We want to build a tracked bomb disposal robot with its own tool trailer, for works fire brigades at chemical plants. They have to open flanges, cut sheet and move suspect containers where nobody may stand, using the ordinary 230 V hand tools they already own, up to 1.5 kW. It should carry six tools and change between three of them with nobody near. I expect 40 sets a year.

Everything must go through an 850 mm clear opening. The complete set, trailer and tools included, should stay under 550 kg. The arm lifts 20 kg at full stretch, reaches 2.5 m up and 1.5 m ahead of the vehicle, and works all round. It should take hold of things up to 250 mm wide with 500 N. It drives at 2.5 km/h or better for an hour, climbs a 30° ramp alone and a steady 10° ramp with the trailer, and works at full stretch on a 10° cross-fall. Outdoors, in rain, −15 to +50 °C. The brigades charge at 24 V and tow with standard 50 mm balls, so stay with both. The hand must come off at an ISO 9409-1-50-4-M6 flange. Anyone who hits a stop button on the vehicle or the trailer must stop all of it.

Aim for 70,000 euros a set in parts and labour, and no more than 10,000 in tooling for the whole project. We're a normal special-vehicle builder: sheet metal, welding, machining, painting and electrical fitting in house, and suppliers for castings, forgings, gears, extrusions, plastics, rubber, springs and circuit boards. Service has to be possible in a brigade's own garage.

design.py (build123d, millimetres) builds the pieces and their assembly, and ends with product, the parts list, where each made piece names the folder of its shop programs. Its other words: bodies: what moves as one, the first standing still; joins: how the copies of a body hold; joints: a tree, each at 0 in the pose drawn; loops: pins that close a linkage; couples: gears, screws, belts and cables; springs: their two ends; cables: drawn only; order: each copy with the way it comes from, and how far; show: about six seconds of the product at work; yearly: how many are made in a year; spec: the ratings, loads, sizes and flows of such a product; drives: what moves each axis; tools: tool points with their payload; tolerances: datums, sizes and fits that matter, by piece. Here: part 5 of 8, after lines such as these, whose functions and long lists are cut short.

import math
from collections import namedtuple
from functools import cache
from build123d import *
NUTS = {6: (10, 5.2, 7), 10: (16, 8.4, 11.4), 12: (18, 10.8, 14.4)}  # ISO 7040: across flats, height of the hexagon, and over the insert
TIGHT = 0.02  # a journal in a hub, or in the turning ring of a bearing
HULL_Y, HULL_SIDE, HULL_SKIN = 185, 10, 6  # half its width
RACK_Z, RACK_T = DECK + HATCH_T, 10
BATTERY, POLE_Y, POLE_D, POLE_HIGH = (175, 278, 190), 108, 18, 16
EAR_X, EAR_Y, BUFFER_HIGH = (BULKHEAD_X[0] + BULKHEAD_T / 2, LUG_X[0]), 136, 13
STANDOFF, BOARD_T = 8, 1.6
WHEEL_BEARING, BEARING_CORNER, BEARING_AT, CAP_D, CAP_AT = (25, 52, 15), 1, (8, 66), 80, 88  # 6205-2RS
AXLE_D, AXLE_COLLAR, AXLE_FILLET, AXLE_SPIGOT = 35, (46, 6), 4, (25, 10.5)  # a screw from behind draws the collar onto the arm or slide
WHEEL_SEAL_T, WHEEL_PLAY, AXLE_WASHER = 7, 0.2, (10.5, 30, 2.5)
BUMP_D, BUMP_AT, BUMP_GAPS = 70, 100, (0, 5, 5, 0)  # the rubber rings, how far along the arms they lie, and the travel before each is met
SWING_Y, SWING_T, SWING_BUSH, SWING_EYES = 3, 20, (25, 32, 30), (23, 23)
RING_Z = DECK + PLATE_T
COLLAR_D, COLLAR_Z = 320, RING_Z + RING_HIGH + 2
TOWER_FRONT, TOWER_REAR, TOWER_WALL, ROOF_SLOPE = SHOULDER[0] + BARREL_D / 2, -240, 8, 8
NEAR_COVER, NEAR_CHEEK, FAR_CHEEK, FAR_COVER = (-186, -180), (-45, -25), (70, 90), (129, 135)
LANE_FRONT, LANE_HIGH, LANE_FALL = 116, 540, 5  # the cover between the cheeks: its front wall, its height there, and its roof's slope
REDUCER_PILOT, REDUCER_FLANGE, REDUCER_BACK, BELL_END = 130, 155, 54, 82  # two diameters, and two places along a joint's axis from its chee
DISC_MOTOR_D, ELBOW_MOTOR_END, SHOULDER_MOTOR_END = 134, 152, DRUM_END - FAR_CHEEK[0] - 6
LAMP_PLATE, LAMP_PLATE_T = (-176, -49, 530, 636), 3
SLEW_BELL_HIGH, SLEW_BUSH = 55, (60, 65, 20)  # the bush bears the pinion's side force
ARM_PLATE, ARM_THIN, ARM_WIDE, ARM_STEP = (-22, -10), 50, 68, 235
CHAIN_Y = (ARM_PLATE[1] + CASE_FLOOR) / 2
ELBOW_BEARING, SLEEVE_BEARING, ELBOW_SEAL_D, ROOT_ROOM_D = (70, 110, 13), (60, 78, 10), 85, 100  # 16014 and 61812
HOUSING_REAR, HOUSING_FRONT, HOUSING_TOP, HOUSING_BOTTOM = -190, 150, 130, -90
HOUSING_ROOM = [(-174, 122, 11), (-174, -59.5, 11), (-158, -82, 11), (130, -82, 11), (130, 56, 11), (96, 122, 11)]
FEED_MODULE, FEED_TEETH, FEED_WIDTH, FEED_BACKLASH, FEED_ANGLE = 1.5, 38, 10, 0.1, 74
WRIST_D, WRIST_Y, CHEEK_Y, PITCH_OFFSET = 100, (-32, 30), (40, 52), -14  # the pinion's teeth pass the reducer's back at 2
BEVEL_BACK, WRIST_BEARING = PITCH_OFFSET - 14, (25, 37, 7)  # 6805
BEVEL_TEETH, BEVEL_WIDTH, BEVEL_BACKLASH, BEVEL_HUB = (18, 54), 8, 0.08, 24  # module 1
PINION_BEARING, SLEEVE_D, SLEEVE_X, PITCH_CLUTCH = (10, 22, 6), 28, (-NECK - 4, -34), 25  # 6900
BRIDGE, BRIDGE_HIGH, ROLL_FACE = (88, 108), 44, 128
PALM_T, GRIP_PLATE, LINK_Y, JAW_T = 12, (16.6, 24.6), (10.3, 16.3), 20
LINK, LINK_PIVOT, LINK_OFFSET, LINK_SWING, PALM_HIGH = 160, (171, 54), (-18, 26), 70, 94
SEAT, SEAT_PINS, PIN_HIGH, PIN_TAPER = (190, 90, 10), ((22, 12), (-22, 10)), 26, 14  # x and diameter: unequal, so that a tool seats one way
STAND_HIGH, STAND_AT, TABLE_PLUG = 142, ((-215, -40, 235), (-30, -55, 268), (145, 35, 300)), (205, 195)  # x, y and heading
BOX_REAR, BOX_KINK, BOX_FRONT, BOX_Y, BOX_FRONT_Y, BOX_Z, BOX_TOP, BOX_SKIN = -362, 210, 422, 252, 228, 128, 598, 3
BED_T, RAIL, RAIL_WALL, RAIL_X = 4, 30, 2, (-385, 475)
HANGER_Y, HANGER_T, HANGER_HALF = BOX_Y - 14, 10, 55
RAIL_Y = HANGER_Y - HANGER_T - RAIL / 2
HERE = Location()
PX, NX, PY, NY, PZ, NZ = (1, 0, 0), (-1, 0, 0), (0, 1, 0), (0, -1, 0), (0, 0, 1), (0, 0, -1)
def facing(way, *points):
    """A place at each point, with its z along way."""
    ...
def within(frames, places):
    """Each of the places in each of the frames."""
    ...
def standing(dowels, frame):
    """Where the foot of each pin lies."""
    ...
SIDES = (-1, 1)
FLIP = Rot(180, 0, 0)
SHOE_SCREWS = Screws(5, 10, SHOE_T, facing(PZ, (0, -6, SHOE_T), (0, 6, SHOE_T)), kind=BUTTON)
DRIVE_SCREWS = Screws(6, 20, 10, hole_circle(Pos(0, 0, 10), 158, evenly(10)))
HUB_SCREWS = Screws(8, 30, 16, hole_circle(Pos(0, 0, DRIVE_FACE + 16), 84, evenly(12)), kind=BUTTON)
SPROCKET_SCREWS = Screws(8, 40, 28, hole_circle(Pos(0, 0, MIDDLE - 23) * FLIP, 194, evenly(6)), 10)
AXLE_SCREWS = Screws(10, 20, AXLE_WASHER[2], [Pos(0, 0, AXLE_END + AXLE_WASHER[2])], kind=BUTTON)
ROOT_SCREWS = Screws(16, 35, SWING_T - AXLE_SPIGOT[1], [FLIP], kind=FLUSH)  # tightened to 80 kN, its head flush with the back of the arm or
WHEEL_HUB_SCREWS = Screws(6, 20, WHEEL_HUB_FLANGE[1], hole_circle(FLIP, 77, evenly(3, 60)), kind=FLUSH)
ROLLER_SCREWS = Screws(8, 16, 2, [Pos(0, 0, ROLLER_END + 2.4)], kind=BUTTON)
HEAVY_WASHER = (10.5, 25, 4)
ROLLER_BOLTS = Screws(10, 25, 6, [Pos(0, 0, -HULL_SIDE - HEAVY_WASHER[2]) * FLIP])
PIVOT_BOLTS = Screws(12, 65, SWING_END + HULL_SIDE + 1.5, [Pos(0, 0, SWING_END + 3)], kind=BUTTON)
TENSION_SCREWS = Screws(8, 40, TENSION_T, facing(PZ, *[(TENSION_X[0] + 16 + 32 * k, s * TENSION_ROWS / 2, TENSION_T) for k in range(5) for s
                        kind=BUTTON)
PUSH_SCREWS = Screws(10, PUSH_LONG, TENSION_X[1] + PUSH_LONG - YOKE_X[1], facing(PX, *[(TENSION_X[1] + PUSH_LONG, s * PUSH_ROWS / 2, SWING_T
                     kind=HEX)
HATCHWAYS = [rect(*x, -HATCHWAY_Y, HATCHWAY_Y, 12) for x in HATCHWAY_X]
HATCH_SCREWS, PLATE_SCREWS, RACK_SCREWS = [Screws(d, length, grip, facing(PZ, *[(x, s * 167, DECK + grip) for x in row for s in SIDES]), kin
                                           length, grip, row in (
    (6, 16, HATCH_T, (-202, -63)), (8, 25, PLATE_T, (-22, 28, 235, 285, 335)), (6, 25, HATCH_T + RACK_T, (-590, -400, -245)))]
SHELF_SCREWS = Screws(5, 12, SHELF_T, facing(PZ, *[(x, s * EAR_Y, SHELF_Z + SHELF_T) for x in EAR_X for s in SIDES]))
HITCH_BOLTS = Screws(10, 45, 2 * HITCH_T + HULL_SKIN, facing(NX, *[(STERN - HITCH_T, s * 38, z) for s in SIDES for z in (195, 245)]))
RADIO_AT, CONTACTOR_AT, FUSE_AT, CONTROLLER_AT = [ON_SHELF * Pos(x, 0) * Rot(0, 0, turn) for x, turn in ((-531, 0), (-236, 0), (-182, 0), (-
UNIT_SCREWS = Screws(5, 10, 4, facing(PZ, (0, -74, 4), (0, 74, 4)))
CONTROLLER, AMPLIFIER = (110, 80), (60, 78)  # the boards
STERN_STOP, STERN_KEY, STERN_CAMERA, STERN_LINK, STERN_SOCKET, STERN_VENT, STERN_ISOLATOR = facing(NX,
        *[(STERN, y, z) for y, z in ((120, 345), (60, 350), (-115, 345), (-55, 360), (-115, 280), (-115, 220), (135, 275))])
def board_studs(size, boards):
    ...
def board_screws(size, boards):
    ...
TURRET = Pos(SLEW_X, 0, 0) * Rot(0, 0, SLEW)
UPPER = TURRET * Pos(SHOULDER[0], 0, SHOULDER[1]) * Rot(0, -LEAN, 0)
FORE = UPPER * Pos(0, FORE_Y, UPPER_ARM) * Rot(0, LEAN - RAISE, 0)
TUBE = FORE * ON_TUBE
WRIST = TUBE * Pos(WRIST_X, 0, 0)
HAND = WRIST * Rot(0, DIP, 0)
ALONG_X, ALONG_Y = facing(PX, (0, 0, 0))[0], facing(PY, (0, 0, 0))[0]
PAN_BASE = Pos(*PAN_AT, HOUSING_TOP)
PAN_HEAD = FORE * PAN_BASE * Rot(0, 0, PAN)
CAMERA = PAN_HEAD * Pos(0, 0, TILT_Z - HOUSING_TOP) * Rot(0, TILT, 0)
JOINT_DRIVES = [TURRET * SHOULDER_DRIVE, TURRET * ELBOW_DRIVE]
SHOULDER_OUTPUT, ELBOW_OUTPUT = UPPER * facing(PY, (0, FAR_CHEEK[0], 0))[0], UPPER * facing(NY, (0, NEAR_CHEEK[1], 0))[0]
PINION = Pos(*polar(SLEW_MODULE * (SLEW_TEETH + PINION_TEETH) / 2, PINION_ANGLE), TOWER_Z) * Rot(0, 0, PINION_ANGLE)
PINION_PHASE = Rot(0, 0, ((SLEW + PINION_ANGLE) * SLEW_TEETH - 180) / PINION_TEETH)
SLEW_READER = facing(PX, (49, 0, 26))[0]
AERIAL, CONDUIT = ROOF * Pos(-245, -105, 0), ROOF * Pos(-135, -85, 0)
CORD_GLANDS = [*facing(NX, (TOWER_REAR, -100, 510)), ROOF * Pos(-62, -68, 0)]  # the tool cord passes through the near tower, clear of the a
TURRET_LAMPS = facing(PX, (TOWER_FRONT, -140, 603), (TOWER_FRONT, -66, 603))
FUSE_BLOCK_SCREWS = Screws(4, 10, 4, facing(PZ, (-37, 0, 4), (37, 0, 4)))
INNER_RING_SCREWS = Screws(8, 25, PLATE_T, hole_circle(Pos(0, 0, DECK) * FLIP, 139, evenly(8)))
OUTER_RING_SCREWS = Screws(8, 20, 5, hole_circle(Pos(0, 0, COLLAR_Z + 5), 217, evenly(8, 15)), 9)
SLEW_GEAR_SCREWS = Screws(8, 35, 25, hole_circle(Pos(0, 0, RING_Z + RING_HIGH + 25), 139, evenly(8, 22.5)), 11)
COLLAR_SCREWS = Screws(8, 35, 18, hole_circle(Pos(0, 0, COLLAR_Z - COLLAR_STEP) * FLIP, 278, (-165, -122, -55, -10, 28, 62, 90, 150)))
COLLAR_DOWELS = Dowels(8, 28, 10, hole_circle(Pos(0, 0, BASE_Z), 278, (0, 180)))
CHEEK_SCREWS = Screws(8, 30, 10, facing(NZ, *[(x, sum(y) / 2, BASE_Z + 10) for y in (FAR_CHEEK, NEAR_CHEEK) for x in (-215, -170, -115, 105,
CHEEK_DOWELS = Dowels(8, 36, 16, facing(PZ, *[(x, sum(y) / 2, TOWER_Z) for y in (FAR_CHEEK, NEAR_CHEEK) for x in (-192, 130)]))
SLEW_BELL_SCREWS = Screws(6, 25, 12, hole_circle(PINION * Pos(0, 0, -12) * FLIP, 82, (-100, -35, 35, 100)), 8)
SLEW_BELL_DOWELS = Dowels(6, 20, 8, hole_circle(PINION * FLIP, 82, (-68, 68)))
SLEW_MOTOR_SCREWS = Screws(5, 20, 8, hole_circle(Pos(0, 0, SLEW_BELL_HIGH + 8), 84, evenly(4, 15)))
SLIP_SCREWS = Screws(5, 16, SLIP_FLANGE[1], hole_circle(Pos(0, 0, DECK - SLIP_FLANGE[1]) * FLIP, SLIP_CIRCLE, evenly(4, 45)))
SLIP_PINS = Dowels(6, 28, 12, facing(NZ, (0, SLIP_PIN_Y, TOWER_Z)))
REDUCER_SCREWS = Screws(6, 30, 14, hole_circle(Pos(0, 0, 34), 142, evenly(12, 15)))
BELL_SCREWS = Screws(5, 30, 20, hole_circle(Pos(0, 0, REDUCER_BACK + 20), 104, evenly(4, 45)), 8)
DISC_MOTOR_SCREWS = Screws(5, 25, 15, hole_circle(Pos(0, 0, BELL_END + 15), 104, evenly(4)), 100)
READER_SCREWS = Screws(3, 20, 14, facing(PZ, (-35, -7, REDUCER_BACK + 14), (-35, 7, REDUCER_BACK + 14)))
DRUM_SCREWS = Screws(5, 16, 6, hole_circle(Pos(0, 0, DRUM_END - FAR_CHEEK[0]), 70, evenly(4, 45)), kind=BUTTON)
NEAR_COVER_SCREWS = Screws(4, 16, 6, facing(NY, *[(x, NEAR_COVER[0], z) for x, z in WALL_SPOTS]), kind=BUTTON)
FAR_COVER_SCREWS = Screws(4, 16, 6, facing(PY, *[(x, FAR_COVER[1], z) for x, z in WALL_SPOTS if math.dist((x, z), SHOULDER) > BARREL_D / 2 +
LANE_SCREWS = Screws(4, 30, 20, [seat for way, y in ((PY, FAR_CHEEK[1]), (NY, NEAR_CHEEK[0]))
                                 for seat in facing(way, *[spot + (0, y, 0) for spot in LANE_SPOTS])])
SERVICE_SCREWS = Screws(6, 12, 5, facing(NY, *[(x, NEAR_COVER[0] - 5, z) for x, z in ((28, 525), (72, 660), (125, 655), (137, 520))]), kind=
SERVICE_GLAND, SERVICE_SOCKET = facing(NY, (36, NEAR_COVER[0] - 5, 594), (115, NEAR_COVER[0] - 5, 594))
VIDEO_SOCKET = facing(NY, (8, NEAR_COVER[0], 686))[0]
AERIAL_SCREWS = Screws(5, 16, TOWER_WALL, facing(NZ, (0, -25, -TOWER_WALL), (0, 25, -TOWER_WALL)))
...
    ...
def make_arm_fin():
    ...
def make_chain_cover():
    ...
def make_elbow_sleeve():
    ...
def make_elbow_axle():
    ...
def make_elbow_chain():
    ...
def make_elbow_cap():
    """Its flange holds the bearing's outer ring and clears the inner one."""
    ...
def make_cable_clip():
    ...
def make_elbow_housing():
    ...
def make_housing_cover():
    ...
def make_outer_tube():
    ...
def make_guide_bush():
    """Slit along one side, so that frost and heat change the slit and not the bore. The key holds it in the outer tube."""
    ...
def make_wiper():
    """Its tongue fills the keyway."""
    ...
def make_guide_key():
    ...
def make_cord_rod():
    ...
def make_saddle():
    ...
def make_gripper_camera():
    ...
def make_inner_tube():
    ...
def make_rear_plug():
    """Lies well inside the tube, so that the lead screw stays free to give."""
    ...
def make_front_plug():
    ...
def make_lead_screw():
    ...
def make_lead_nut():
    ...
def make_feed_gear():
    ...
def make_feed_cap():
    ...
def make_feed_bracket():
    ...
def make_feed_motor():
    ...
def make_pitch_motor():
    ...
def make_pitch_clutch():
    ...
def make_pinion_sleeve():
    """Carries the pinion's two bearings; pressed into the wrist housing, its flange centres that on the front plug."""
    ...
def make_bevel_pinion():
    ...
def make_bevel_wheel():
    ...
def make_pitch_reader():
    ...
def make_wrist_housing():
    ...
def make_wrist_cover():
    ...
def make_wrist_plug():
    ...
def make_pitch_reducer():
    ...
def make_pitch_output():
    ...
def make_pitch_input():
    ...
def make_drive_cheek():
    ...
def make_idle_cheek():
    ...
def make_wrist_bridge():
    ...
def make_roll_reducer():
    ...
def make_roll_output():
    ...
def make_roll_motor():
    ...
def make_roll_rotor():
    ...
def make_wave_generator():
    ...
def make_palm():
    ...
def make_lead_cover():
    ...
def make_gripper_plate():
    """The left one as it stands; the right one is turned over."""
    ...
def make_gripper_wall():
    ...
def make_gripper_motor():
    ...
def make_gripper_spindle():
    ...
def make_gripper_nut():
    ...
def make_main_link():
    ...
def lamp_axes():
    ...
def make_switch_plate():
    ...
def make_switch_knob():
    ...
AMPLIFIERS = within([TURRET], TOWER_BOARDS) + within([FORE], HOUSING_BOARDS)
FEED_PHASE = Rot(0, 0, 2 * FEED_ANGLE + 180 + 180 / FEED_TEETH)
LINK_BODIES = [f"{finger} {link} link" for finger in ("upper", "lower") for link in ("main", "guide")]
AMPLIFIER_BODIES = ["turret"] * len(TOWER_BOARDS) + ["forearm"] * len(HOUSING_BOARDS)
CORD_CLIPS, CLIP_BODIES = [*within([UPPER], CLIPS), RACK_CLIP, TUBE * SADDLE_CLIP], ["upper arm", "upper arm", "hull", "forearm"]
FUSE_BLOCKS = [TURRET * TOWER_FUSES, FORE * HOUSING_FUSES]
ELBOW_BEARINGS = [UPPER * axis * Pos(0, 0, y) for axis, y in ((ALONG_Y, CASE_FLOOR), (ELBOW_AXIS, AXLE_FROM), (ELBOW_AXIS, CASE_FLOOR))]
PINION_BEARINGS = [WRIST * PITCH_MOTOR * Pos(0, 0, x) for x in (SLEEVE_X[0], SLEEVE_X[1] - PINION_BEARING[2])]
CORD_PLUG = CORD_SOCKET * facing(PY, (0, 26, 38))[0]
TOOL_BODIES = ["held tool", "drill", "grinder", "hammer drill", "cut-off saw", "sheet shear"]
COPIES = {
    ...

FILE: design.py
    "Collar dowel": ("turret", standing(COLLAR_DOWELS, TURRET)),
    "Turret seal": ("turret", [TURRET * Pos(0, 0, RING_Z - 0.3)]),
    "Turret floor": ("turret", [TURRET]),
    "Far cheek": ("turret", [TURRET]),
    "Near cheek": ("turret", [TURRET]),
    "Far wall": ("turret", [TURRET]),
    "Near wall": ("turret", [TURRET]),
    "Lane cover": ("turret", [TURRET]),
    "Lane seal": ("turret", [TURRET * Pos(x, 0, 0) for x in (TOWER_REAR, LANE_FRONT - TOWER_WALL)]),
    "Near cover": ("turret", [TURRET]),
    "Far cover": ("turret", [TURRET]),
    "Service cover": ("turret", [TURRET]),
    "Lamp plate": ("turret", [TURRET]),
    "Cheek screw": ("turret", within([TURRET], CHEEK_SCREWS.seats)),
    "Cheek dowel": ("turret", standing(CHEEK_DOWELS, TURRET)),
    "Lane screw": ("turret", within([TURRET], LANE_SCREWS.seats)),
    "Near cover screw": ("turret", within([TURRET], NEAR_COVER_SCREWS.seats)),
    "Far cover screw": ("turret", within([TURRET], FAR_COVER_SCREWS.seats)),
    "Service screw": ("turret", within([TURRET], SERVICE_SCREWS.seats)),
    "Service gland": ("turret", [TURRET * SERVICE_GLAND]),
    "Service socket": ("turret", [TURRET * SERVICE_SOCKET]),
    "Video socket": ("turret", [TURRET * VIDEO_SOCKET]),
    "Aerial": ("turret", [TURRET * AERIAL]),
    "Aerial screw": ("turret", within([TURRET * AERIAL], AERIAL_SCREWS.seats)),
    "Conduit gland": ("turret", [TURRET * CONDUIT]),
    "Work lamp": ("turret", within(within([TURRET], TURRET_LAMPS), [Pos(0, 0, LAMP_PLATE_T)])),
    "Slew bell": ("turret", [TURRET * PINION]),
    "Slew bell screw": ("turret", within([TURRET], SLEW_BELL_SCREWS.seats)),
    "Slew bell dowel": ("turret", standing(SLEW_BELL_DOWELS, TURRET)),
    "Slew motor": ("turret", [TURRET * PINION]),
    "Slew motor shaft": ("slew pinion", [TURRET * PINION * PINION_PHASE]),
    "Slew motor screw": ("turret", within([TURRET * PINION], SLEW_MOTOR_SCREWS.seats)),
    "Slew clutch": ("slew pinion", [TURRET * PINION * PINION_PHASE]),
    "Slew pinion": ("slew pinion", [TURRET * PINION * PINION_PHASE]),
    "Slew encoder ring": ("slew pinion", [TURRET * PINION * Pos(0, 0, 22)]),
    "Slew bush": ("turret", [TURRET * PINION]),
    "Slew encoder reader": ("turret", [TURRET * PINION * SLEW_READER]),
    "Reducer case": ("turret", JOINT_DRIVES),
    "Reducer screw": ("turret", within(JOINT_DRIVES, REDUCER_SCREWS.seats)),
    "Shoulder reducer output": ("upper arm", [SHOULDER_OUTPUT]),
    "Elbow reducer output": ("elbow sleeve", [ELBOW_OUTPUT]),
    "Reducer input": (["shoulder rotor", "elbow rotor"], JOINT_DRIVES),
    "Joint clutch": (["shoulder rotor", "elbow rotor"], JOINT_DRIVES),
    "Joint encoder ring": (["shoulder rotor", "elbow rotor"], [drive * Pos(0, 0, REDUCER_BACK + 3) for drive in JOINT_DRIVES]),
    "Joint encoder reader": ("turret", JOINT_DRIVES),
    "Reader screw": ("turret", within(JOINT_DRIVES, READER_SCREWS.seats)),
    "Motor bell": ("turret", JOINT_DRIVES),
    "Bell screw": ("turret", within(JOINT_DRIVES, BELL_SCREWS.seats)),
    "Shoulder motor": ("turret", JOINT_DRIVES[:1]),
    "Elbow motor": ("turret", JOINT_DRIVES[1:]),
    "Shoulder motor shaft": ("shoulder rotor", JOINT_DRIVES[:1]),
    "Elbow motor shaft": ("elbow rotor", JOINT_DRIVES[1:]),
    "Disc motor screw": ("turret", within(JOINT_DRIVES, DISC_MOTOR_SCREWS.seats)),
    "Shoulder drum": ("turret", JOINT_DRIVES[:1]),
    "Drum seal": ("turret", [JOINT_DRIVES[0] * Pos(0, 0, FAR_COVER[1] - FAR_CHEEK[0])]),
    "Drum screw": ("turret", within(JOINT_DRIVES[:1], DRUM_SCREWS.seats)),
    "Amplifier board": (AMPLIFIER_BODIES, [place * Pos(0, 0, STANDOFF) for place in AMPLIFIERS]),
    "Amplifier standoff": (AMPLIFIER_BODIES, board_studs(AMPLIFIER, AMPLIFIERS).seats),
    "Amplifier screw": (AMPLIFIER_BODIES, board_screws(AMPLIFIER, AMPLIFIERS).seats),
    "Fuse block": (["turret", "forearm"], FUSE_BLOCKS),
    "Fuse block screw": (["turret", "forearm"], within(FUSE_BLOCKS, FUSE_BLOCK_SCREWS.seats)),
    # Upper arm
    "Upper arm": ("upper arm", [UPPER]),
    "Arm screw": ("upper arm", within([UPPER], ARM_SCREWS.seats)),
    "Arm dowel": ("upper arm", standing(ARM_DOWELS, UPPER)),
    "Arm plate": ("upper arm", [UPPER]),
    "Arm plate screw": ("upper arm", within([UPPER], ARM_PLATE_SCREWS.seats)),
    "Arm plate dowel": ("upper arm", standing(ARM_PLATE_DOWELS, UPPER)),
    "Oil screw": ("upper arm", within([UPPER], OIL_SCREWS.seats)),
    "Arm fin": ("upper arm", [UPPER]),
    "Fin screw": ("upper arm", within([UPPER], FIN_SCREWS.seats)),
    "Chain cover": ("upper arm", [UPPER * CHAIN_COVER]),
    "Chain cover screw": ("upper arm", within([UPPER * CHAIN_COVER], CHAIN_COVER_SCREWS.seats)),
    "Elbow sleeve": ("elbow sleeve", [UPPER * ALONG_Y]),
    "Elbow axle": ("forearm", [UPPER * ELBOW_AXIS]),
    "Elbow chain": ("upper arm", [UPPER * Pos(0, CHAIN_Y, 0)]),
    "Elbow bearing inner ring": (["elbow sleeve", "forearm", "forearm"], ELBOW_BEARINGS),
    "Elbow bearing outer ring": ("upper arm", ELBOW_BEARINGS),
    "Sleeve bearing inner ring": ("elbow sleeve", [UPPER * ALONG_Y * Pos(0, 0, ARM_PLATE[0])]),
    "Sleeve bearing outer ring": ("upper arm", [UPPER * ALONG_Y * Pos(0, 0, ARM_PLATE[0])]),
    "Elbow seal": ("upper arm", [UPPER * ELBOW_AXIS * Pos(0, 0, ARM_THIN - 2.8)]),
    "Wire grommet": ("upper arm", [UPPER * WIRE_HOLE]),
    "Elbow cap": ("upper arm", [UPPER]),
    "Elbow cap screw": ("upper arm", within([UPPER], ELBOW_CAP_SCREWS.seats)),
    "Cable clip": (CLIP_BODIES, CORD_CLIPS),
    "Clip screw": (CLIP_BODIES, within(CORD_CLIPS, CLIP_SCREWS.seats)),
    "Cable gland": (["upper arm", "turret", "turret"], [UPPER * ARM_GLAND, *within([TURRET], CORD_GLANDS)]),
    # Forearm
    "Elbow housing": ("forearm", [FORE]),
    "Elbow screw": ("forearm", within([FORE], ELBOW_SCREWS.seats)),
    "Elbow dowel": ("forearm", standing(ELBOW_DOWELS, FORE)),
    "Housing cover": ("forearm", [FORE]),
    "Housing screw": ("forearm", within([FORE], HOUSING_SCREWS.seats)),
    "Tool socket": ("forearm", within([FORE], HOUSING_SOCKETS)),
    "Outer tube": ("forearm", [TUBE]),
    "Tube screw": ("forearm", within([TUBE], TUBE_SCREWS.seats)),
    "Guide bush": ("forearm", [TUBE]),
    "Wiper": ("forearm", [TUBE]),
    "Guide key": ("forearm", [TUBE]),
    "Key screw": ("forearm", within([TUBE], KEY_SCREWS.seats)),
    "Cord rod": ("forearm", [TUBE]),
    "Cord rod screw": ("forearm", within([TUBE], ROD_SCREWS.seats)),
    "Telescope buffer": ("forearm", within([TUBE], facing(PX, (HOUSING_ROOM[0][0], 36, -14)))),
    "Saddle": ("forearm", [TUBE]),
    "Saddle screw": ("forearm", within([TUBE], SADDLE_SCREWS.seats)),
    "Gripper camera": ("forearm", [TUBE]),
    "Gripper camera screw": ("forearm", within([TUBE], GRIPPER_CAMERA_SCREWS.seats)),
    "Lead screw": ("lead screw", [TUBE * FEED_SCREW]),
    "Lead nut": ("inner tube", [TUBE]),
    "Lead nut screw": ("inner tube", within([TUBE], NUT_SCREWS.seats)),
    "Screw bearing inner ring": ("lead screw", [TUBE * FEED_SCREW * Pos(0, 0, HOUSING_REAR)]),
    "Screw bearing outer ring": ("forearm", [TUBE * FEED_SCREW * Pos(0, 0, HOUSING_REAR)]),
    "Screw spacer": ("lead screw", [TUBE * FEED_SCREW * Pos(0, 0, FEED_GEAR_X - 3)]),
    "Lead screw nut": ("lead screw", [TUBE * FEED_SCREW * Pos(0, 0, HOUSING_REAR) * FLIP]),
    "Feed gear": (["lead screw", "feed rotor"], [TUBE * FEED_SCREW * Pos(0, 0, FEED_GEAR_X), TUBE * FEED_MOTOR * Pos(0, 0, FEED_GEAR_X) * FEED_PHASE]),
    "Feed cap": ("forearm", [TUBE * FEED_SCREW]),
    "Feed cap screw": ("forearm", within([TUBE], FEED_CAP_SCREWS.seats)),
    "Feed bracket": ("forearm", [TUBE]),
    "Feed bracket screw": ("forearm", within([FORE], FEED_BRACKET_SCREWS.seats)),
    "Feed motor": ("forearm", [TUBE * FEED_MOTOR]),
    "Feed motor shaft": ("feed rotor", [TUBE * FEED_MOTOR * FEED_PHASE]),
    "Feed motor screw": ("forearm", within([TUBE], FEED_MOTOR_SCREWS.seats)),
    "Inner tube": ("inner tube", [TUBE]),
    "Rear plug": ("inner tube", [TUBE]),
    "Front plug": ("inner tube", [WRIST]),
    "Plug screw": ("inner tube", within([TUBE], PLUG_SCREWS.seats)),
    # Wrist
    "Pitch motor": ("inner tube", [WRIST * PITCH_MOTOR]),
    "Pitch motor shaft": ("pitch rotor", [WRIST * PITCH_MOTOR]),
    "Pitch motor screw": ("inner tube", within([WRIST], PITCH_MOTOR_SCREWS.seats)),
    "Pitch clutch": ("pitch rotor", [WRIST * PITCH_MOTOR]),
    "Bevel pinion": ("pitch rotor", [WRIST * PITCH_MOTOR]),
    "Pinion sleeve": ("inner tube", [WRIST * PITCH_MOTOR]),
    "Pinion bearing inner ring": ("pitch rotor", PINION_BEARINGS),
    "Pinion bearing outer ring": ("inner tube", PINION_BEARINGS),
    "Bevel wheel": ("pitch input", [WRIST * ALONG_Y]),
    "Pitch encoder ring": ("pitch input", [WRIST * ALONG_Y * Pos(0, 0, -14)]),
    "Pitch encoder reader": ("inner tube", [WRIST]),
    "Pitch reader screw": ("inner tube", within([WRIST], PITCH_READER_SCREWS.seats)),
    "Wrist housing": ("inner tube", [WRIST]),
    "Neck screw": ("inner tube", within([WRIST], NECK_SCREWS.seats)),
    "Wrist cover": ("inner tube", [WRIST]),
    "Wrist cover screw": ("inner tube", within([WRIST], WRIST_COVER_SCREWS.seats)),
    "Wrist socket": ("inner tube", [WRIST * WRIST_SOCKET]),
    "Wrist plug": ("inner tube", [WRIST * WRIST_SOCKET]),
    "Pitch reducer case": ("inner tube", [WRIST]),
    "Pitch reducer screw": ("inner tube", within([WRIST], PITCH_REDUCER_SCREWS.seats)),
    "Pitch reducer output": ("wrist", [HAND]),
    "Pitch reducer input": ("pitch input", [WRIST * ALONG_Y]),
    "Drive cheek": ("wrist", [HAND]),
    "Cheek gland": ("wrist", [HAND * CHEEK_GLAND]),
    "Pitch output screw": ("wrist", within([HAND], PITCH_OUTPUT_SCREWS.seats)),
    "Idle cheek": ("wrist", [HAND]),
    "Wrist bearing inner ring": ("inner tube", [WRIST * ALONG_Y * Pos(0, 0, -CHEEK_Y[1])]),
    "Wrist bearing outer ring": ("wrist", [WRIST * ALONG_Y * Pos(0, 0, -CHEEK_Y[1])]),
    "Wrist bridge": ("wrist", [HAND]),
    "Bridge screw": ("wrist", within([HAND], BRIDGE_SCREWS.seats)),
    "Roll reducer case": ("wrist", [HAND]),
    "Roll reducer screw": ("wrist", within([HAND], ROLL_SCREWS.seats)),
    "Roll reducer output": ("gripper", [HAND]),
    "Wave generator": ("roll rotor", [HAND]),
    "Roll stator": ("wrist", [HAND]),
    "Roll rotor": ("roll rotor", [HAND]),
    "Roll motor screw": ("wrist", within([HAND], ROLL_MOTOR_SCREWS.seats)),
    "Slip ring": ("gripper", [HAND * ALONG_X * Pos(0, 0, ROLL_FACE - 30)]),
    # Gripper
    "Palm": ("gripper", [HAND]),
    "Palm screw": ("gripper", within([HAND], PALM_SCREWS.seats)),
    "Palm pin": ("gripper", standing(PALM_PIN, HAND)),
    "Lead cover": ("gripper", [HAND]),

    "Lead cover screw": ("gripper", within([HAND], LEAD_COVER_SCREWS.seats)),
    "Gripper plate": ("gripper", within([HAND], FINGERS)),
    "Gripper plate screw": ("gripper", within([HAND], GRIP_PLATE_SCREWS.seats)),
    "Gripper wall": ("gripper", [HAND]),
    "Gripper wall screw": ("gripper", within([HAND], GRIP_WALL_SCREWS.seats)),
    "Gripper motor": ("gripper", [HAND]),
    "Gripper spindle": ("gripper spindle", [HAND]),
    "Gripper motor screw": ("gripper", within([HAND], GRIP_MOTOR_SCREWS.seats)),
    "Gripper nut": ("gripper nut", [HAND * Pos(NUT_X, 0, 0)]),
    "Main link": (LINK_BODIES[::2], within(LINKS[::2], [Pos(0, LINK_Y[0], 0), Pos(0, -LINK_Y[1], 0)])),
    "Guide link": (LINK_BODIES[1::2], within(LINKS[1::2], [Pos(0, LINK_Y[0], 0), Pos(0, -LINK_Y[1], 0)])),
    "Link pin": (LINK_BODIES, within(LINKS, facing(PY, (0, -25, 0)))),
    "Jaw pin": (LINK_BODIES, within(LINKS, facing(PY, (LINK, -16, 0)))),
    "Crank pin": (LINK_BODIES[::2], within(LINKS[::2], facing(PY, (CRANK_PIN[0], -16, CRANK_PIN[1])))),
    "Link bush": ("gripper", within(within([HAND], FINGERS), facing(PY, *[(x, GRIP_PLATE[0], s * z) for x, z in LINK_PIVOTS for s in SIDES]))),
    "Jaw": (["upper jaw", "lower jaw"], [HAND * finger * JAW for finger in FINGERS]),
    "Jaw pad": (["upper jaw", "lower jaw"], [HAND * finger * JAW for finger in FINGERS]),
    "Jaw bush": (["upper jaw", "lower jaw"], within([HAND * finger * JAW for finger in FINGERS],
                                                    facing(PY, (0, -JAW_T / 2, 0), (LINK_OFFSET[0], -JAW_T / 2, LINK_OFFSET[1])))),
    "Contact head": ("upper jaw", [HAND * JAW]),
    "Contact screw": ("upper jaw", within([HAND * JAW], CONTACT_SCREWS.seats)),
    # Overview camera
    "Pan base": ("forearm", [FORE * PAN_BASE]),
    "Pan screw": ("forearm", within([FORE * PAN_BASE], PAN_SCREWS.seats)),
    "Pan head": ("pan head", [PAN_HEAD]),
    "Tilt hub": ("camera", [CAMERA]),
    "Camera bracket": ("camera", [CAMERA]),
    "Camera hub screw": ("camera", within([CAMERA], CAMERA_HUB_SCREWS.seats)),
    "Zoom camera": ("camera", [CAMERA]),
    "Camera screw": ("camera", within([CAMERA], CAMERA_SCREWS.seats)),
    "Lamp head": ("camera", [CAMERA]),
    "Lamp lens": ("camera", within([CAMERA], lamp_axes()[::2])),
    "Microphone": ("camera", within([CAMERA], lamp_axes()[1:2])),
    "Lamp screw": ("camera", within([CAMERA], LAMP_SCREWS.seats)),
    # Tool racks and tools
    "Rack plate": ("hull", [HERE]),
    "Rack screw": ("hull", RACK_SCREWS.seats),
    "Rack earth screw": ("hull", RACK_EARTH.seats),
    "Earth tag": (["hull", "trailer"], [seat * Pos(0, 0, -1) for seat in (*RACK_EARTH.seats, TRAILER * BED_EARTH.seats[0])]),
    "Rack post": ("hull", RACK_STATIONS),
    "Tool seat": (["hull", "trailer"], SEATS),
    "Seat pin": (["hull", "trailer"], within(SEATS, [Pos(SEAT_PINS[0][0], 0, 0)])),
    "Small seat pin": (["hull", "trailer"], within(SEATS, [Pos(SEAT_PINS[1][0], 0, 0)])),
    "Seat magnet": (["hull", "trailer"], within(SEATS, [Pos(0, 0, SEAT[2] - 7)])),
    "Tool table": ("trailer", [TRAILER * TABLE]),
    "Table screw": ("trailer", within([TRAILER * TABLE], TABLE_SCREWS.seats)),
    "Tool stand": ("trailer", within(STANDS, [Pos(0, s * 36, 0) for s in SIDES])),
    "Table socket": ("trailer", [TRAILER * TABLE * Pos(*TABLE_PLUG, RACK_T)]),
    "Tool adapter": (TOOL_BODIES, ADAPTERS),
    "Cross pin": (TOOL_BODIES, [place for adapter in ADAPTERS for place in standing(CROSS_PINS, adapter)]),
    "Tool cradle": (TOOL_BODIES[:3], within(ADAPTERS[:3], CRADLES)),
    "Tool screw": (TOOL_BODIES[:3], within(within(ADAPTERS[:3], CRADLES), TOOL_SCREWS.seats)),
    "Wrench band": (TOOL_BODIES[0], within(ADAPTERS[0:1], CRADLES)),
    "Rear drill band": (TOOL_BODIES[1], within(ADAPTERS[1:2], CRADLES[:1])),
    "Front drill band": (TOOL_BODIES[1], within(ADAPTERS[1:2], CRADLES[1:])),
    "Grinder band": (TOOL_BODIES[2], within(ADAPTERS[2:3], CRADLES)),
    "Rear frame band": (TOOL_BODIES[3:], within(ADAPTERS[3:], CRADLES[:1])),
    "Front frame band": (TOOL_BODIES[3:], within(ADAPTERS[3:], CRADLES[1:])),
    "Keeper": (TOOL_BODIES, ADAPTERS),
    "Contact insert": (TOOL_BODIES, within(ADAPTERS, [INSERT])),
    "Wrench motor": ("held tool", ADAPTERS[0:1]),
    "Wrench grip": ("held tool", ADAPTERS[0:1]),
    "Wrench head": ("held tool", ADAPTERS[0:1]),
    "Wrench socket": ("held tool", ADAPTERS[0:1]),
    "Drill motor": (TOOL_BODIES[1], ADAPTERS[1:2]),
    "Drill head": (TOOL_BODIES[1], ADAPTERS[1:2]),
    "Grinder motor": (TOOL_BODIES[2], ADAPTERS[2:3]),
    "Grinder switch box": (TOOL_BODIES[2], ADAPTERS[2:3]),
    "Hammer drill": (TOOL_BODIES[3], ADAPTERS[3:4]),
    "Cutoff saw": (TOOL_BODIES[4], ADAPTERS[4:5]),
    "Cutoff guard": (TOOL_BODIES[4], ADAPTERS[4:5]),
    "Sheet shear": (TOOL_BODIES[5], ADAPTERS[5:6]),
    # Trailer
    "Trailer bed": ("trailer", [TRAILER]),
    "Trailer rail": ("trailer", within([TRAILER], facing(PX, *[(0, s * RAIL_Y, BED_Z - RAIL / 2) for s in SIDES]))),
    "Cross rail": ("trailer", within([TRAILER], facing(PY, *[(x, 0, BED_Z - RAIL / 2) for x in (RAIL_X[0] + RAIL / 2, 0, RAIL_X[1] - RAIL / 2)]))),
    "Drawbar leg": ("trailer", [TRAILER * Pos(LEG_X, s * RAIL_Y, BOX_Z) * Rot(0, 0, -90 * s) * Rot(0, LEG_LEAN, 0) for s in SIDES]),
    "Drawbar": ("trailer", [TRAILER * DRAWBAR_AT]),
    "Axle hanger": ("trailer", [TRAILER * Pos(0, 0, AXLE_Z) * Rot(0, 0, 90 + 90 * s) * Rot(90, 0, 0) * Pos(0, 0, HANGER_Y) for s in SIDES]),
    "Trailer axle": ("trailer", within([TRAILER], STUBS)),
    "Axle grommet": ("trailer", within(within([TRAILER], STUBS), [Pos(0, 0, BOX_Y - BOX_SKIN - HANGER_Y)])),
    "Trailer axle bolt": ("trailer", within(within([TRAILER], STUBS), STUB_BOLTS.seats)),
    "Trailer axle washer": ("trailer", within(within([TRAILER], STUBS), [Pos(0, 0, -HANGER_T - HEAVY_WASHER[2])])),
    "Trailer rim": (["right trailer wheel", "left trailer wheel"], within([TRAILER], STUBS)),
    "Trailer tyre": (["right trailer wheel", "left trailer wheel"], within([TRAILER], STUBS)),
    "Hub washer": ("trailer", within(within([TRAILER], STUBS), [Pos(0, 0, HUB_TO + 0.4)])),
    "Trailer hub screw": ("trailer", within(within([TRAILER], STUBS), HUB_NUT_SCREWS.seats)),
    "Hub cap": (["right trailer wheel", "left trailer wheel"], within([TRAILER], STUBS)),
    "Ball coupling": ("trailer", [TRAILER]),
    "Coupling latch": ("coupling latch", [TRAILER]),
    "Coupling bolt": ("trailer", within([TRAILER], COUPLING_BOLTS.seats)),
    "Coupling nut": ("trailer", [TRAILER * seat * Pos(0, 0, -COUPLING_BOLTS.grip) * FLIP for seat in COUPLING_BOLTS.seats]),
    "Box floor": ("trailer", [TRAILER]),
    "Right side": ("trailer", [TRAILER]),
    "Left side": ("trailer", [TRAILER]),
    "Box rear": ("trailer", [TRAILER]),
    "Box front": ("trailer", [TRAILER]),
    "Box top": ("trailer", [TRAILER]),
    "Rating plate": ("trailer", within([TRAILER], LABELS)),
    "Name plate": ("trailer", [TRAILER * FRONT_LABEL]),
    "Warning plate": ("trailer", [TRAILER * WARNING_LABEL]),
    "Side rivet": ("trailer", within([TRAILER], SIDE_RIVETS)),
    "Box screw": ("trailer", within([TRAILER], BOX_SCREWS.seats)),
    "Bed earth screw": ("trailer", within([TRAILER], BED_EARTH.seats)),
    "Bed bolt": ("trailer", within([TRAILER], LEG_BOLTS.seats)),
    "Bed nut": ("trailer", [TRAILER * seat * Pos(0, 0, -bolts.grip) * FLIP for bolts in (*BED_BOLTS, LEG_BOLTS) for seat in bolts.seats]),
    "Lid gasket": ("trailer", [TRAILER]),
    "Lid spacer": ("trailer", [TRAILER * seat * Pos(0, 0, -LID_SCREWS.grip) for seat in LID_SCREWS.seats]),
    "Trailer lid": ("trailer", [TRAILER]),
    "Lid screw": ("trailer", within([TRAILER], LID_SCREWS.seats)),
    "Trailer battery": ("trailer", within([TRAILER], TRAILER_BATTERIES)),
    "Pole fuse": ("trailer", [TRAILER * TRAILER_BATTERIES[1] * Pos(0, -POLE_Y, BATTERY[2])]),
    "Trailer pole clamp": ("trailer", [TRAILER * TRAILER_BATTERIES[k] * Pos(0, s * POLE_Y, BATTERY[2]) for k, s in ((0, -1), (0, 1), (1, 1))]),
    "Battery strap": ("trailer", [TRAILER]),
    "Strap screw": ("trailer", within([TRAILER], STRAP_SCREWS.seats)),
    "Inverter": ("trailer", [TRAILER * INVERTER_AT]),
    "Inverter screw": ("trailer", within([TRAILER * INVERTER_AT], INVERTER_SCREWS.seats)),
    "Tail box": ("trailer", [TRAILER]),
    "Tail lamp": ("trailer", [TRAILER * Pos(0, s * (BOX_Y - 47), 0) for s in SIDES]),
    "Tail box screw": ("trailer", within([TRAILER], TAIL_BOX_SCREWS.seats)),
    "Tail grommet": ("trailer", [TRAILER * TAIL_WAY * Pos(0, 0, -BOX_SKIN)]),
    "Filter fan": ("trailer", [TRAILER * FAN]),
    "Outlet filter": ("trailer", [TRAILER * AIR_OUTLET]),
    "Vent screw": ("trailer", within([TRAILER * FAN, TRAILER * AIR_OUTLET], VENT_SCREWS.seats)),
    "Stop plate": ("trailer", [TRAILER * TRAILER_STOP]),
    "Main switch": ("trailer", [TRAILER * MAIN_SWITCH]),
    "Main switch knob": ("trailer", [TRAILER * MAIN_SWITCH]),
    "Key switch": (["trailer", "hull"], [TRAILER * PANEL_LOCK, STERN_KEY]),
    "Trailer gland": ("trailer", [TRAILER * TRAILER_GLAND]),
    "Cord socket": ("trailer", [TRAILER * CORD_SOCKET]),
    "Cord plug": ("trailer", [TRAILER * CORD_PLUG]),
    "Panel nut": (["trailer"] * 4 + ["hull"] * 2, [TRAILER * place * Pos(0, 0, -BOX_SKIN) * FLIP for place in (MAIN_SWITCH, PANEL_LOCK, TRAILER_GLAND, CORD_SOCKET)]
                  + [place * Pos(0, 0, -HULL_SKIN) * FLIP for place in (STERN_KEY, STERN_ISOLATOR)]),
}


def copies(name, piece):
    return [place * piece for place in COPIES[name][1]]


if __name__ == "__main__":
    assembly = Compound(children=[
        *copies("Hull side", make_hull_side()),  # Hull side
        *copies("Belly", make_belly()),  # Belly
        *copies("Nose", make_nose()),  # Nose
        *copies("Deck frame", make_deck_frame()),  # Deck frame
        *copies("Bulkhead", make_bulkhead()),  # Bulkhead
        *copies("Right stringer", make_right_stringer()),  # Right stringer
        *copies("Left stringer", make_left_stringer()),  # Left stringer
        *copies("Battery guide", make_battery_guide()),  # Battery guide
        *copies("Battery lug", make_battery_lug()),  # Battery lug
        *copies("Hatch", make_hatch()),  # Hatch
        *copies("Hatch screw", screw_of(HATCH_SCREWS)),  # Hatch screw
        *copies("Hatch seal", make_deck_seal(HATCHWAYS[0])),  # Hatch seal
        *copies("Turret plate seal", make_deck_seal(HATCHWAYS[1])),  # Turret plate seal
        *copies("Hitch bracket", make_hitch_bracket()),  # Hitch bracket
        *copies("Hitch plate", make_hitch_plate()),  # Hitch plate
        *copies("Hitch bolt", screw_of(HITCH_BOLTS)),  # Hitch bolt
        *copies("Hitch nut", make_nut(10, *NUTS[10])),  # Hitch nut
        *copies("Tow ball", make_tow_ball()),  # Tow ball
        *copies("Tow ball nut", make_nut(20, 30, 18)),  # Tow ball nut
        *copies("Stop button", make_stop_button()),  # Stop button
        *copies("Stop button nut", make_nut(22, 27, 5)),  # Stop button nut
        *copies("Drive camera", make_fitting(20, 12, 34, 22)),  # Drive camera
        *copies("Charge socket", make_fitting(20, 12, 36, 30)),  # Charge socket
        *copies("Vent", make_fitting(20, 10, 26, 10)),  # Vent
        *copies("Drain plug", make_fitting(20, 6, 26, 5)),  # Drain plug
        *copies("Isolator", make_switch_plate()),  # Isolator
        *copies("Isolator knob", make_switch_knob()),  # Isolator knob
        *copies("Trailer socket", make_fitting(20, 12, 30, 14)),  # Trailer socket
        *copies("Trailer plug", make_plug(14)),  # Trailer plug
        *copies("Corner buffer", make_fitting(8, 8, 35, 25)),  # Corner buffer
        *copies("Battery", make_battery()),  # Battery
        *copies("Battery fuse", make_pole_clamp(0)),  # Battery fuse
        *copies("Pole clamp", make_pole_clamp()),  # Pole clamp
        *copies("Shelf", make_shelf()),  # Shelf
        *copies("Shelf screw", screw_of(SHELF_SCREWS)),  # Shelf screw
        *copies("Battery buffer", make_ring(6, 20, BUFFER_HIGH)),  # Battery buffer
        *copies("Track amplifier", make_shelf_unit(105, 130, 60)),  # Track amplifier
        *copies("Main contactor", make_shelf_unit(56, 90, 70)),  # Main contactor
        *copies("Fuse holder", make_shelf_unit(44, 120, 35)),  # Fuse holder
        *copies("Radio", make_shelf_unit(90, 130, 45)),  # Radio
        *copies("Unit screw", screw_of(UNIT_SCREWS)),  # Unit screw
        *copies("Controller board", make_controller_board()),  # Controller board
        *copies("Controller standoff", make_standoff()),  # Controller standoff
        *copies("Controller screw", screw_of(board_screws(CONTROLLER, [CONTROLLER_AT]))),  # Controller screw
        *copies("Track drive", make_track_drive()),  # Track drive
        *copies("Track drive output", make_track_drive_output()),  # Track drive output
        *copies("Track drive screw", screw_of(DRIVE_SCREWS)),  # Track drive screw
        *copies("Drive hub", make_drive_hub()),  # Drive hub
        *copies("Drive sprocket", make_drive_sprocket()),  # Drive sprocket
        *copies("Guide disc", make_guide_disc()),  # Guide disc
        *copies("Sprocket screw", screw_of(SPROCKET_SCREWS)),  # Sprocket screw
        *copies("Hub screw", screw_of(HUB_SCREWS)),  # Hub screw
        *copies("Pivot sleeve", make_pivot_sleeve()),  # Pivot sleeve
        *copies("Pivot boss", make_pivot_boss()),  # Pivot boss
        *copies("Pivot bolt", screw_of(PIVOT_BOLTS)),  # Pivot bolt
        *copies("Pivot washer", make_ring(13, 37, 3)),  # Pivot washer
        *copies("Swing arm", make_swing_arm()),  # Swing arm
        *copies("Bell crank", make_bell_crank()),  # Bell crank
        *copies("Pivot bush", make_ring(*SWING_BUSH)),  # Pivot bush
        *copies("Wheel axle", make_wheel_axle()),  # Wheel axle
        *copies("Lever pin", make_lever_pin()),  # Lever pin
        *copies("Hull pin", make_hull_pin()),  # Hull pin
        *copies("Bump ring", make_ring(SWING_BUSH[0] - 0.4, BUMP_D, SWING_BUSH[2])),  # Bump ring
        *copies("Suspension spring", make_suspension_spring()),  # Suspension spring
        *copies("Tension block", make_tension_block()),  # Tension block
        *copies("Tension block screw", screw_of(TENSION_SCREWS)),  # Tension block screw
        *copies("Tension slide", make_tension_slide()),  # Tension slide
        *copies("Tension screw", screw_of(PUSH_SCREWS)),  # Tension screw
        *copies("Tension nut", make_nut(10, 16, 8.4)),  # Tension nut
        *copies("Idler axle", make_idler_axle()),  # Idler axle
        *copies("Axle root screw", screw_of(ROOT_SCREWS)),  # Axle root screw
        *copies("Road wheel", make_road_wheel()),  # Road wheel
        *copies("Wheel hub", make_wheel_hub()),  # Wheel hub
        *copies("Wheel hub screw", screw_of(WHEEL_HUB_SCREWS)),  # Wheel hub screw
        *copies("Wheel seal", make_ring(AXLE_D - 0.4, WHEEL_BEARING[1], WHEEL_SEAL_T)),  # Wheel seal
        *copies("Wheel bearing inner ring", make_inner_ring(*WHEEL_BEARING, BEARING_CORNER, balls=True)),  # Wheel bearing inner ring
        *copies("Wheel bearing outer ring", make_outer_ring(*WHEEL_BEARING, balls=True)),  # Wheel bearing outer ring
        *copies("Axle washer", make_ring(*AXLE_WASHER)),  # Axle washer
        *copies("Axle screw", screw_of(AXLE_SCREWS)),  # Axle screw
        *copies("Wheel cap", make_wheel_cap()),  # Wheel cap
        *copies("Cap ring", make_cap_ring()),  # Cap ring
        *copies("Roller axle", make_roller_axle()),  # Roller axle
        *copies("Roller bolt", screw_of(ROLLER_BOLTS)),  # Roller bolt
        *copies("Roller bolt washer", make_ring(*HEAVY_WASHER)),  # Roller bolt washer
        *copies("Return roller", make_return_roller()),  # Return roller
        *copies("Roller washer", make_ring(8.4, 24, 2)),  # Roller washer
        *copies("Roller screw", screw_of(ROLLER_SCREWS)),  # Roller screw
        *copies("Track chain", make_track_chain()),  # Track chain
        *copies("Track shoe", make_track_shoe()),  # Track shoe
        *copies("Track pad", make_track_pad()),  # Track pad
        *copies("Shoe screw", screw_of(SHOE_SCREWS)),  # Shoe screw
        *copies("Turret plate", make_turret_plate()),  # Turret plate
        *copies("Turret plate screw", screw_of(PLATE_SCREWS)),  # Turret plate screw
        *copies("Slewing ring inner", make_slewing_ring_inner()),  # Slewing ring inner
        *copies("Slewing ring outer", make_slewing_ring_outer()),  # Slewing ring outer
        *copies("Inner ring screw", screw_of(INNER_RING_SCREWS)),  # Inner ring screw
        *copies("Outer ring screw", screw_of(OUTER_RING_SCREWS)),  # Outer ring screw
        *copies("Slew gear", make_slew_gear()),  # Slew gear
        *copies("Slew gear screw", screw_of(SLEW_GEAR_SCREWS)),  # Slew gear screw
        *copies("Slew slip ring", make_slew_slip_ring()),  # Slew slip ring
        *copies("Slew slip ring rotor", make_slew_slip_ring_rotor()),  # Slew slip ring rotor
        *copies("Slip ring screw", screw_of(SLIP_SCREWS)),  # Slip ring screw
        *copies("Slip ring pin", dowel_of(SLIP_PINS)),  # Slip ring pin
        *copies("Turret collar", make_turret_collar()),  # Turret collar
        *copies("Collar screw", screw_of(COLLAR_SCREWS)),  # Collar screw
        *copies("Collar dowel", dowel_of(COLLAR_DOWELS)),  # Collar dowel
        *copies("Turret seal", make_ring(COLLAR_D - 20, COLLAR_D - 12, 8.3)),  # Turret seal
        *copies("Turret floor", make_turret_floor()),  # Turret floor
        *copies("Far cheek", make_far_cheek()),  # Far cheek
        *copies("Near cheek", make_near_cheek()),  # Near cheek
        *copies("Far wall", make_far_wall()),  # Far wall
        *copies("Near wall", make_near_wall()),  # Near wall
        *copies("Lane cover", make_lane_cover()),  # Lane cover
        *copies("Lane seal", make_lane_seal()),  # Lane seal
        *copies("Near cover", make_near_cover()),  # Near cover
        *copies("Far cover", make_far_cover()),  # Far cover
        *copies("Service cover", make_service_cover()),  # Service cover
        *copies("Lamp plate", make_lamp_plate()),  # Lamp plate
        *copies("Cheek screw", screw_of(CHEEK_SCREWS)),  # Cheek screw
        *copies("Cheek dowel", dowel_of(CHEEK_DOWELS)),  # Cheek dowel
        *copies("Lane screw", screw_of(LANE_SCREWS)),  # Lane screw
        *copies("Near cover screw", screw_of(NEAR_COVER_SCREWS)),  # Near cover screw
        *copies("Far cover screw", screw_of(FAR_COVER_SCREWS)),  # Far cover screw
        *copies("Service screw", screw_of(SERVICE_SCREWS)),  # Service screw
        *copies("Service gland", make_fitting(12, 8, 17, 16, 6)),  # Service gland
        *copies("Service socket", make_fitting(20, 12, 32, 24)),  # Service socket
        *copies("Video socket", make_fitting(12, 8, 16, 14)),  # Video socket
        *copies("Aerial", make_aerial()),  # Aerial
        *copies("Aerial screw", screw_of(AERIAL_SCREWS)),  # Aerial screw
        *copies("Conduit gland", make_fitting(20, 10, 40, 42, 15)),  # Conduit gland
        *copies("Work lamp", make_fitting(20, 12, 30, 18)),  # Work lamp
        *copies("Slew bell", make_slew_bell()),  # Slew bell
        *copies("Slew bell screw", screw_of(SLEW_BELL_SCREWS)),  # Slew bell screw
        *copies("Slew bell dowel", dowel_of(SLEW_BELL_DOWELS)),  # Slew bell dowel
        *copies("Slew motor", make_slew_motor()),  # Slew motor
        *copies("Slew motor shaft", make_motor_shaft(20, 18, 50, SLEW_BELL_HIGH + 39.9, -TIGHT)),  # Slew motor shaft
        *copies("Slew motor screw", screw_of(SLEW_MOTOR_SCREWS)),  # Slew motor screw
        *copies("Slew clutch", make_slew_clutch()),  # Slew clutch
        *copies("Slew pinion", make_slew_pinion()),  # Slew pinion
        *copies("Slew encoder ring", make_ring(SLEW_BUSH[0], 64, 8)),  # Slew encoder ring
        *copies("Slew bush", make_ring(SLEW_BUSH[0] + 0.08, *SLEW_BUSH[1:])),  # Slew bush
        *copies("Slew encoder reader", make_fitting(12, 16, 18, 14)),  # Slew encoder reader
        *copies("Reducer case", make_reducer_case()),  # Reducer case
        *copies("Reducer screw", screw_of(REDUCER_SCREWS)),  # Reducer screw
        *copies("Shoulder reducer output", make_shoulder_output()),  # Shoulder reducer output
        *copies("Elbow reducer output", make_elbow_output()),  # Elbow reducer output
        *copies("Reducer input", make_reducer_input()),  # Reducer input
        *copies("Joint clutch", make_joint_clutch()),  # Joint clutch
        *copies("Joint encoder ring", make_ring(50, 58, 8)),  # Joint encoder ring
        *copies("Joint encoder reader", make_encoder_reader()),  # Joint encoder reader
        *copies("Reader screw", screw_of(READER_SCREWS)),  # Reader screw
        *copies("Motor bell", make_motor_bell()),  # Motor bell
        *copies("Bell screw", screw_of(BELL_SCREWS)),  # Bell screw
        *copies("Shoulder motor", make_disc_motor(SHOULDER_MOTOR_END)),  # Shoulder motor
        *copies("Elbow motor", make_disc_motor(ELBOW_MOTOR_END)),  # Elbow motor
        *copies("Shoulder motor shaft", make_motor_shaft(14, REDUCER_BACK + 13, BELL_END - 4, BELL_END + 29.9)),  # Shoulder motor shaft
        *copies("Elbow motor shaft", make_motor_shaft(14, REDUCER_BACK + 13, BELL_END - 4, BELL_END + 29.9)),  # Elbow motor shaft
        *copies("Disc motor screw", screw_of(DISC_MOTOR_SCREWS)),  # Disc motor screw
        *copies("Shoulder drum", make_shoulder_drum()),  # Shoulder drum
        *copies("Drum seal", make_drum_seal()),  # Drum seal
        *copies("Drum screw", screw_of(DRUM_SCREWS)),  # Drum screw
        *copies("Amplifier board", make_amplifier_board()),  # Amplifier board
        *copies("Amplifier standoff", make_standoff()),  # Amplifier standoff
        *copies("Amplifier screw", screw_of(board_screws(AMPLIFIER, AMPLIFIERS))),  # Amplifier screw
        *copies("Fuse block", make_fuse_block()),  # Fuse block

        *copies("Fuse block screw", screw_of(FUSE_BLOCK_SCREWS)),  # Fuse block screw
        *copies("Upper arm", make_upper_arm()),  # Upper arm
        *copies("Arm screw", screw_of(ARM_SCREWS)),  # Arm screw
        *copies("Arm dowel", dowel_of(ARM_DOWELS)),  # Arm dowel
        *copies("Arm plate", make_arm_plate()),  # Arm plate
        *copies("Arm plate screw", screw_of(ARM_PLATE_SCREWS)),  # Arm plate screw
        *copies("Arm plate dowel", dowel_of(ARM_PLATE_DOWELS)),  # Arm plate dowel
        *copies("Oil screw", screw_of(OIL_SCREWS)),  # Oil screw
        *copies("Arm fin", make_arm_fin()),  # Arm fin
        *copies("Fin screw", screw_of(FIN_SCREWS)),  # Fin screw
        *copies("Chain cover", make_chain_cover()),  # Chain cover
        *copies("Chain cover screw", screw_of(CHAIN_COVER_SCREWS)),  # Chain cover screw
        *copies("Elbow sleeve", make_elbow_sleeve()),  # Elbow sleeve
        *copies("Elbow axle", make_elbow_axle()),  # Elbow axle
        *copies("Elbow chain", make_elbow_chain()),  # Elbow chain
        *copies("Elbow bearing inner ring", make_inner_ring(*ELBOW_BEARING, balls=True)),  # Elbow bearing inner ring
        *copies("Elbow bearing outer ring", make_outer_ring(*ELBOW_BEARING, balls=True)),  # Elbow bearing outer ring
        *copies("Sleeve bearing inner ring", make_inner_ring(*SLEEVE_BEARING, balls=True)),  # Sleeve bearing inner ring
        *copies("Sleeve bearing outer ring", make_outer_ring(*SLEEVE_BEARING, balls=True)),  # Sleeve bearing outer ring
        *copies("Elbow seal", make_ring(ELBOW_BEARING[0] - 0.4, ELBOW_SEAL_D, 2.8)),  # Elbow seal
        *copies("Wire grommet", make_ring(14, 18.2, ARM_PLATE_T)),  # Wire grommet
        *copies("Elbow cap", make_elbow_cap()),  # Elbow cap
        *copies("Elbow cap screw", screw_of(ELBOW_CAP_SCREWS)),  # Elbow cap screw
        *copies("Cable clip", make_cable_clip()),  # Cable clip
        *copies("Clip screw", screw_of(CLIP_SCREWS)),  # Clip screw
        *copies("Cable gland", make_fitting(20, 10, 26, 22, 15)),  # Cable gland
        *copies("Elbow housing", make_elbow_housing()),  # Elbow housing
        *copies("Elbow screw", screw_of(ELBOW_SCREWS)),  # Elbow screw
        *copies("Elbow dowel", dowel_of(ELBOW_DOWELS)),  # Elbow dowel
        *copies("Housing cover", make_housing_cover()),  # Housing cover
        *copies("Housing screw", screw_of(HOUSING_SCREWS)),  # Housing screw
        *copies("Tool socket", make_fitting(20, 12, 30, 34, 9)),  # Tool socket
        *copies("Outer tube", make_outer_tube()),  # Outer tube
        *copies("Tube screw", screw_of(TUBE_SCREWS)),  # Tube screw
        *copies("Guide bush", make_guide_bush()),  # Guide bush
        *copies("Wiper", make_wiper()),  # Wiper
        *copies("Guide key", make_guide_key()),  # Guide key
        *copies("Key screw", screw_of(KEY_SCREWS)),  # Key screw
        *copies("Cord rod", make_cord_rod()),  # Cord rod
        *copies("Cord rod screw", screw_of(ROD_SCREWS)),  # Cord rod screw
        *copies("Telescope buffer", make_ring(6, 20, BUFFER_HIGH)),  # Telescope buffer
        *copies("Saddle", make_saddle()),  # Saddle
        *copies("Saddle screw", screw_of(SADDLE_SCREWS)),  # Saddle screw
        *copies("Gripper camera", make_gripper_camera()),  # Gripper camera
        *copies("Gripper camera screw", screw_of(GRIPPER_CAMERA_SCREWS)),  # Gripper camera screw
        *copies("Lead screw", make_lead_screw()),  # Lead screw
        *copies("Lead nut", make_lead_nut()),  # Lead nut
        *copies("Lead nut screw", screw_of(NUT_SCREWS)),  # Lead nut screw
        *copies("Screw bearing inner ring", make_inner_ring(10, 30, 14, balls=True)),  # Screw bearing inner ring
        *copies("Screw bearing outer ring", make_outer_ring(10, 30, 14, balls=True)),  # Screw bearing outer ring
        *copies("Screw spacer", make_ring(10.1, 16, 3)),  # Screw spacer
        *copies("Lead screw nut", make_nut(10, 16, 5)),  # Lead screw nut
        *copies("Feed gear", make_feed_gear()),  # Feed gear
        *copies("Feed cap", make_feed_cap()),  # Feed cap
        *copies("Feed cap screw", screw_of(FEED_CAP_SCREWS)),  # Feed cap screw
        *copies("Feed bracket", make_feed_bracket()),  # Feed bracket
        *copies("Feed bracket screw", screw_of(FEED_BRACKET_SCREWS)),  # Feed bracket screw
        *copies("Feed motor", make_feed_motor()),  # Feed motor
        *copies("Feed motor shaft", make_motor_shaft(10, FEED_GEAR_X, FEED_GEAR_X + FEED_WIDTH, FEED_BRACKET_X + 39.9)),  # Feed motor shaft
        *copies("Feed motor screw", screw_of(FEED_MOTOR_SCREWS)),  # Feed motor screw
        *copies("Inner tube", make_inner_tube()),  # Inner tube
        *copies("Rear plug", make_rear_plug()),  # Rear plug
        *copies("Front plug", make_front_plug()),  # Front plug
        *copies("Plug screw", screw_of(PLUG_SCREWS)),  # Plug screw
        *copies("Pitch motor", make_pitch_motor()),  # Pitch motor
        *copies("Pitch motor shaft", make_motor_shaft(10, CLUTCH_X[0], CLUTCH_X[0] + 12, PLUG_BACK - 29.9, -TIGHT)),  # Pitch motor shaft
        *copies("Pitch motor screw", screw_of(PITCH_MOTOR_SCREWS)),  # Pitch motor screw
        *copies("Pitch clutch", make_pitch_clutch()),  # Pitch clutch
        *copies("Bevel pinion", make_bevel_pinion()),  # Bevel pinion
        *copies("Pinion sleeve", make_pinion_sleeve()),  # Pinion sleeve
        *copies("Pinion bearing inner ring", make_inner_ring(*PINION_BEARING)),  # Pinion bearing inner ring
        *copies("Pinion bearing outer ring", make_outer_ring(*PINION_BEARING)),  # Pinion bearing outer ring
        *copies("Bevel wheel", make_bevel_wheel()),  # Bevel wheel
        *copies("Pitch encoder ring", make_ring(BEVEL_HUB + 0.04, 32, 6)),  # Pitch encoder ring
        *copies("Pitch encoder reader", make_pitch_reader()),  # Pitch encoder reader
        *copies("Pitch reader screw", screw_of(PITCH_READER_SCREWS)),  # Pitch reader screw
        *copies("Wrist housing", make_wrist_housing()),  # Wrist housing
        *copies("Neck screw", screw_of(NECK_SCREWS)),  # Neck screw
        *copies("Wrist cover", make_wrist_cover()),  # Wrist cover
        *copies("Wrist cover screw", screw_of(WRIST_COVER_SCREWS)),  # Wrist cover screw
        *copies("Wrist socket", make_fitting(16, 6, 20, 10)),  # Wrist socket
        *copies("Wrist plug", make_wrist_plug()),  # Wrist plug
        *copies("Pitch reducer case", make_pitch_reducer()),  # Pitch reducer case
        *copies("Pitch reducer screw", screw_of(PITCH_REDUCER_SCREWS)),  # Pitch reducer screw
        *copies("Pitch reducer output", make_pitch_output()),  # Pitch reducer output
        *copies("Pitch reducer input", make_pitch_input()),  # Pitch reducer input
        *copies("Drive cheek", make_drive_cheek()),  # Drive cheek
        *copies("Cheek gland", make_fitting(16, 8, 22, 20, 9.5)),  # Cheek gland
        *copies("Pitch output screw", screw_of(PITCH_OUTPUT_SCREWS)),  # Pitch output screw
        *copies("Idle cheek", make_idle_cheek()),  # Idle cheek
        *copies("Wrist bearing inner ring", make_inner_ring(*WRIST_BEARING)),  # Wrist bearing inner ring
        *copies("Wrist bearing outer ring", make_outer_ring(*WRIST_BEARING)),  # Wrist bearing outer ring
        *copies("Wrist bridge", make_wrist_bridge()),  # Wrist bridge
        *copies("Bridge screw", screw_of(BRIDGE_SCREWS)),  # Bridge screw
        *copies("Roll reducer case", make_roll_reducer()),  # Roll reducer case
        *copies("Roll reducer screw", screw_of(ROLL_SCREWS)),  # Roll reducer screw
        *copies("Roll reducer output", make_roll_output()),  # Roll reducer output
        *copies("Wave generator", make_wave_generator()),  # Wave generator
        *copies("Roll stator", make_roll_motor()),  # Roll stator
        *copies("Roll rotor", make_roll_rotor()),  # Roll rotor
        *copies("Roll motor screw", screw_of(ROLL_MOTOR_SCREWS)),  # Roll motor screw
        *copies("Slip ring", make_ring(5, 12.5, 26)),  # Slip ring
        *copies("Palm", make_palm()),  # Palm
        *copies("Palm screw", screw_of(PALM_SCREWS)),  # Palm screw
        *copies("Palm pin", dowel_of(PALM_PIN)),  # Palm pin
        *copies("Lead cover", make_lead_cover()),  # Lead cover
        *copies("Lead cover screw", screw_of(LEAD_COVER_SCREWS)),  # Lead cover screw
        *copies("Gripper plate", make_gripper_plate()),  # Gripper plate
        *copies("Gripper plate screw", screw_of(GRIP_PLATE_SCREWS)),  # Gripper plate screw
        *copies("Gripper wall", make_gripper_wall()),  # Gripper wall
        *copies("Gripper wall screw", screw_of(GRIP_WALL_SCREWS)),  # Gripper wall screw
        *copies("Gripper motor", make_gripper_motor()),  # Gripper motor
        *copies("Gripper spindle", make_gripper_spindle()),  # Gripper spindle
        *copies("Gripper motor screw", screw_of(GRIP_MOTOR_SCREWS)),  # Gripper motor screw
        *copies("Gripper nut", make_gripper_nut()),  # Gripper nut
        *copies("Main link", make_main_link()),  # Main link
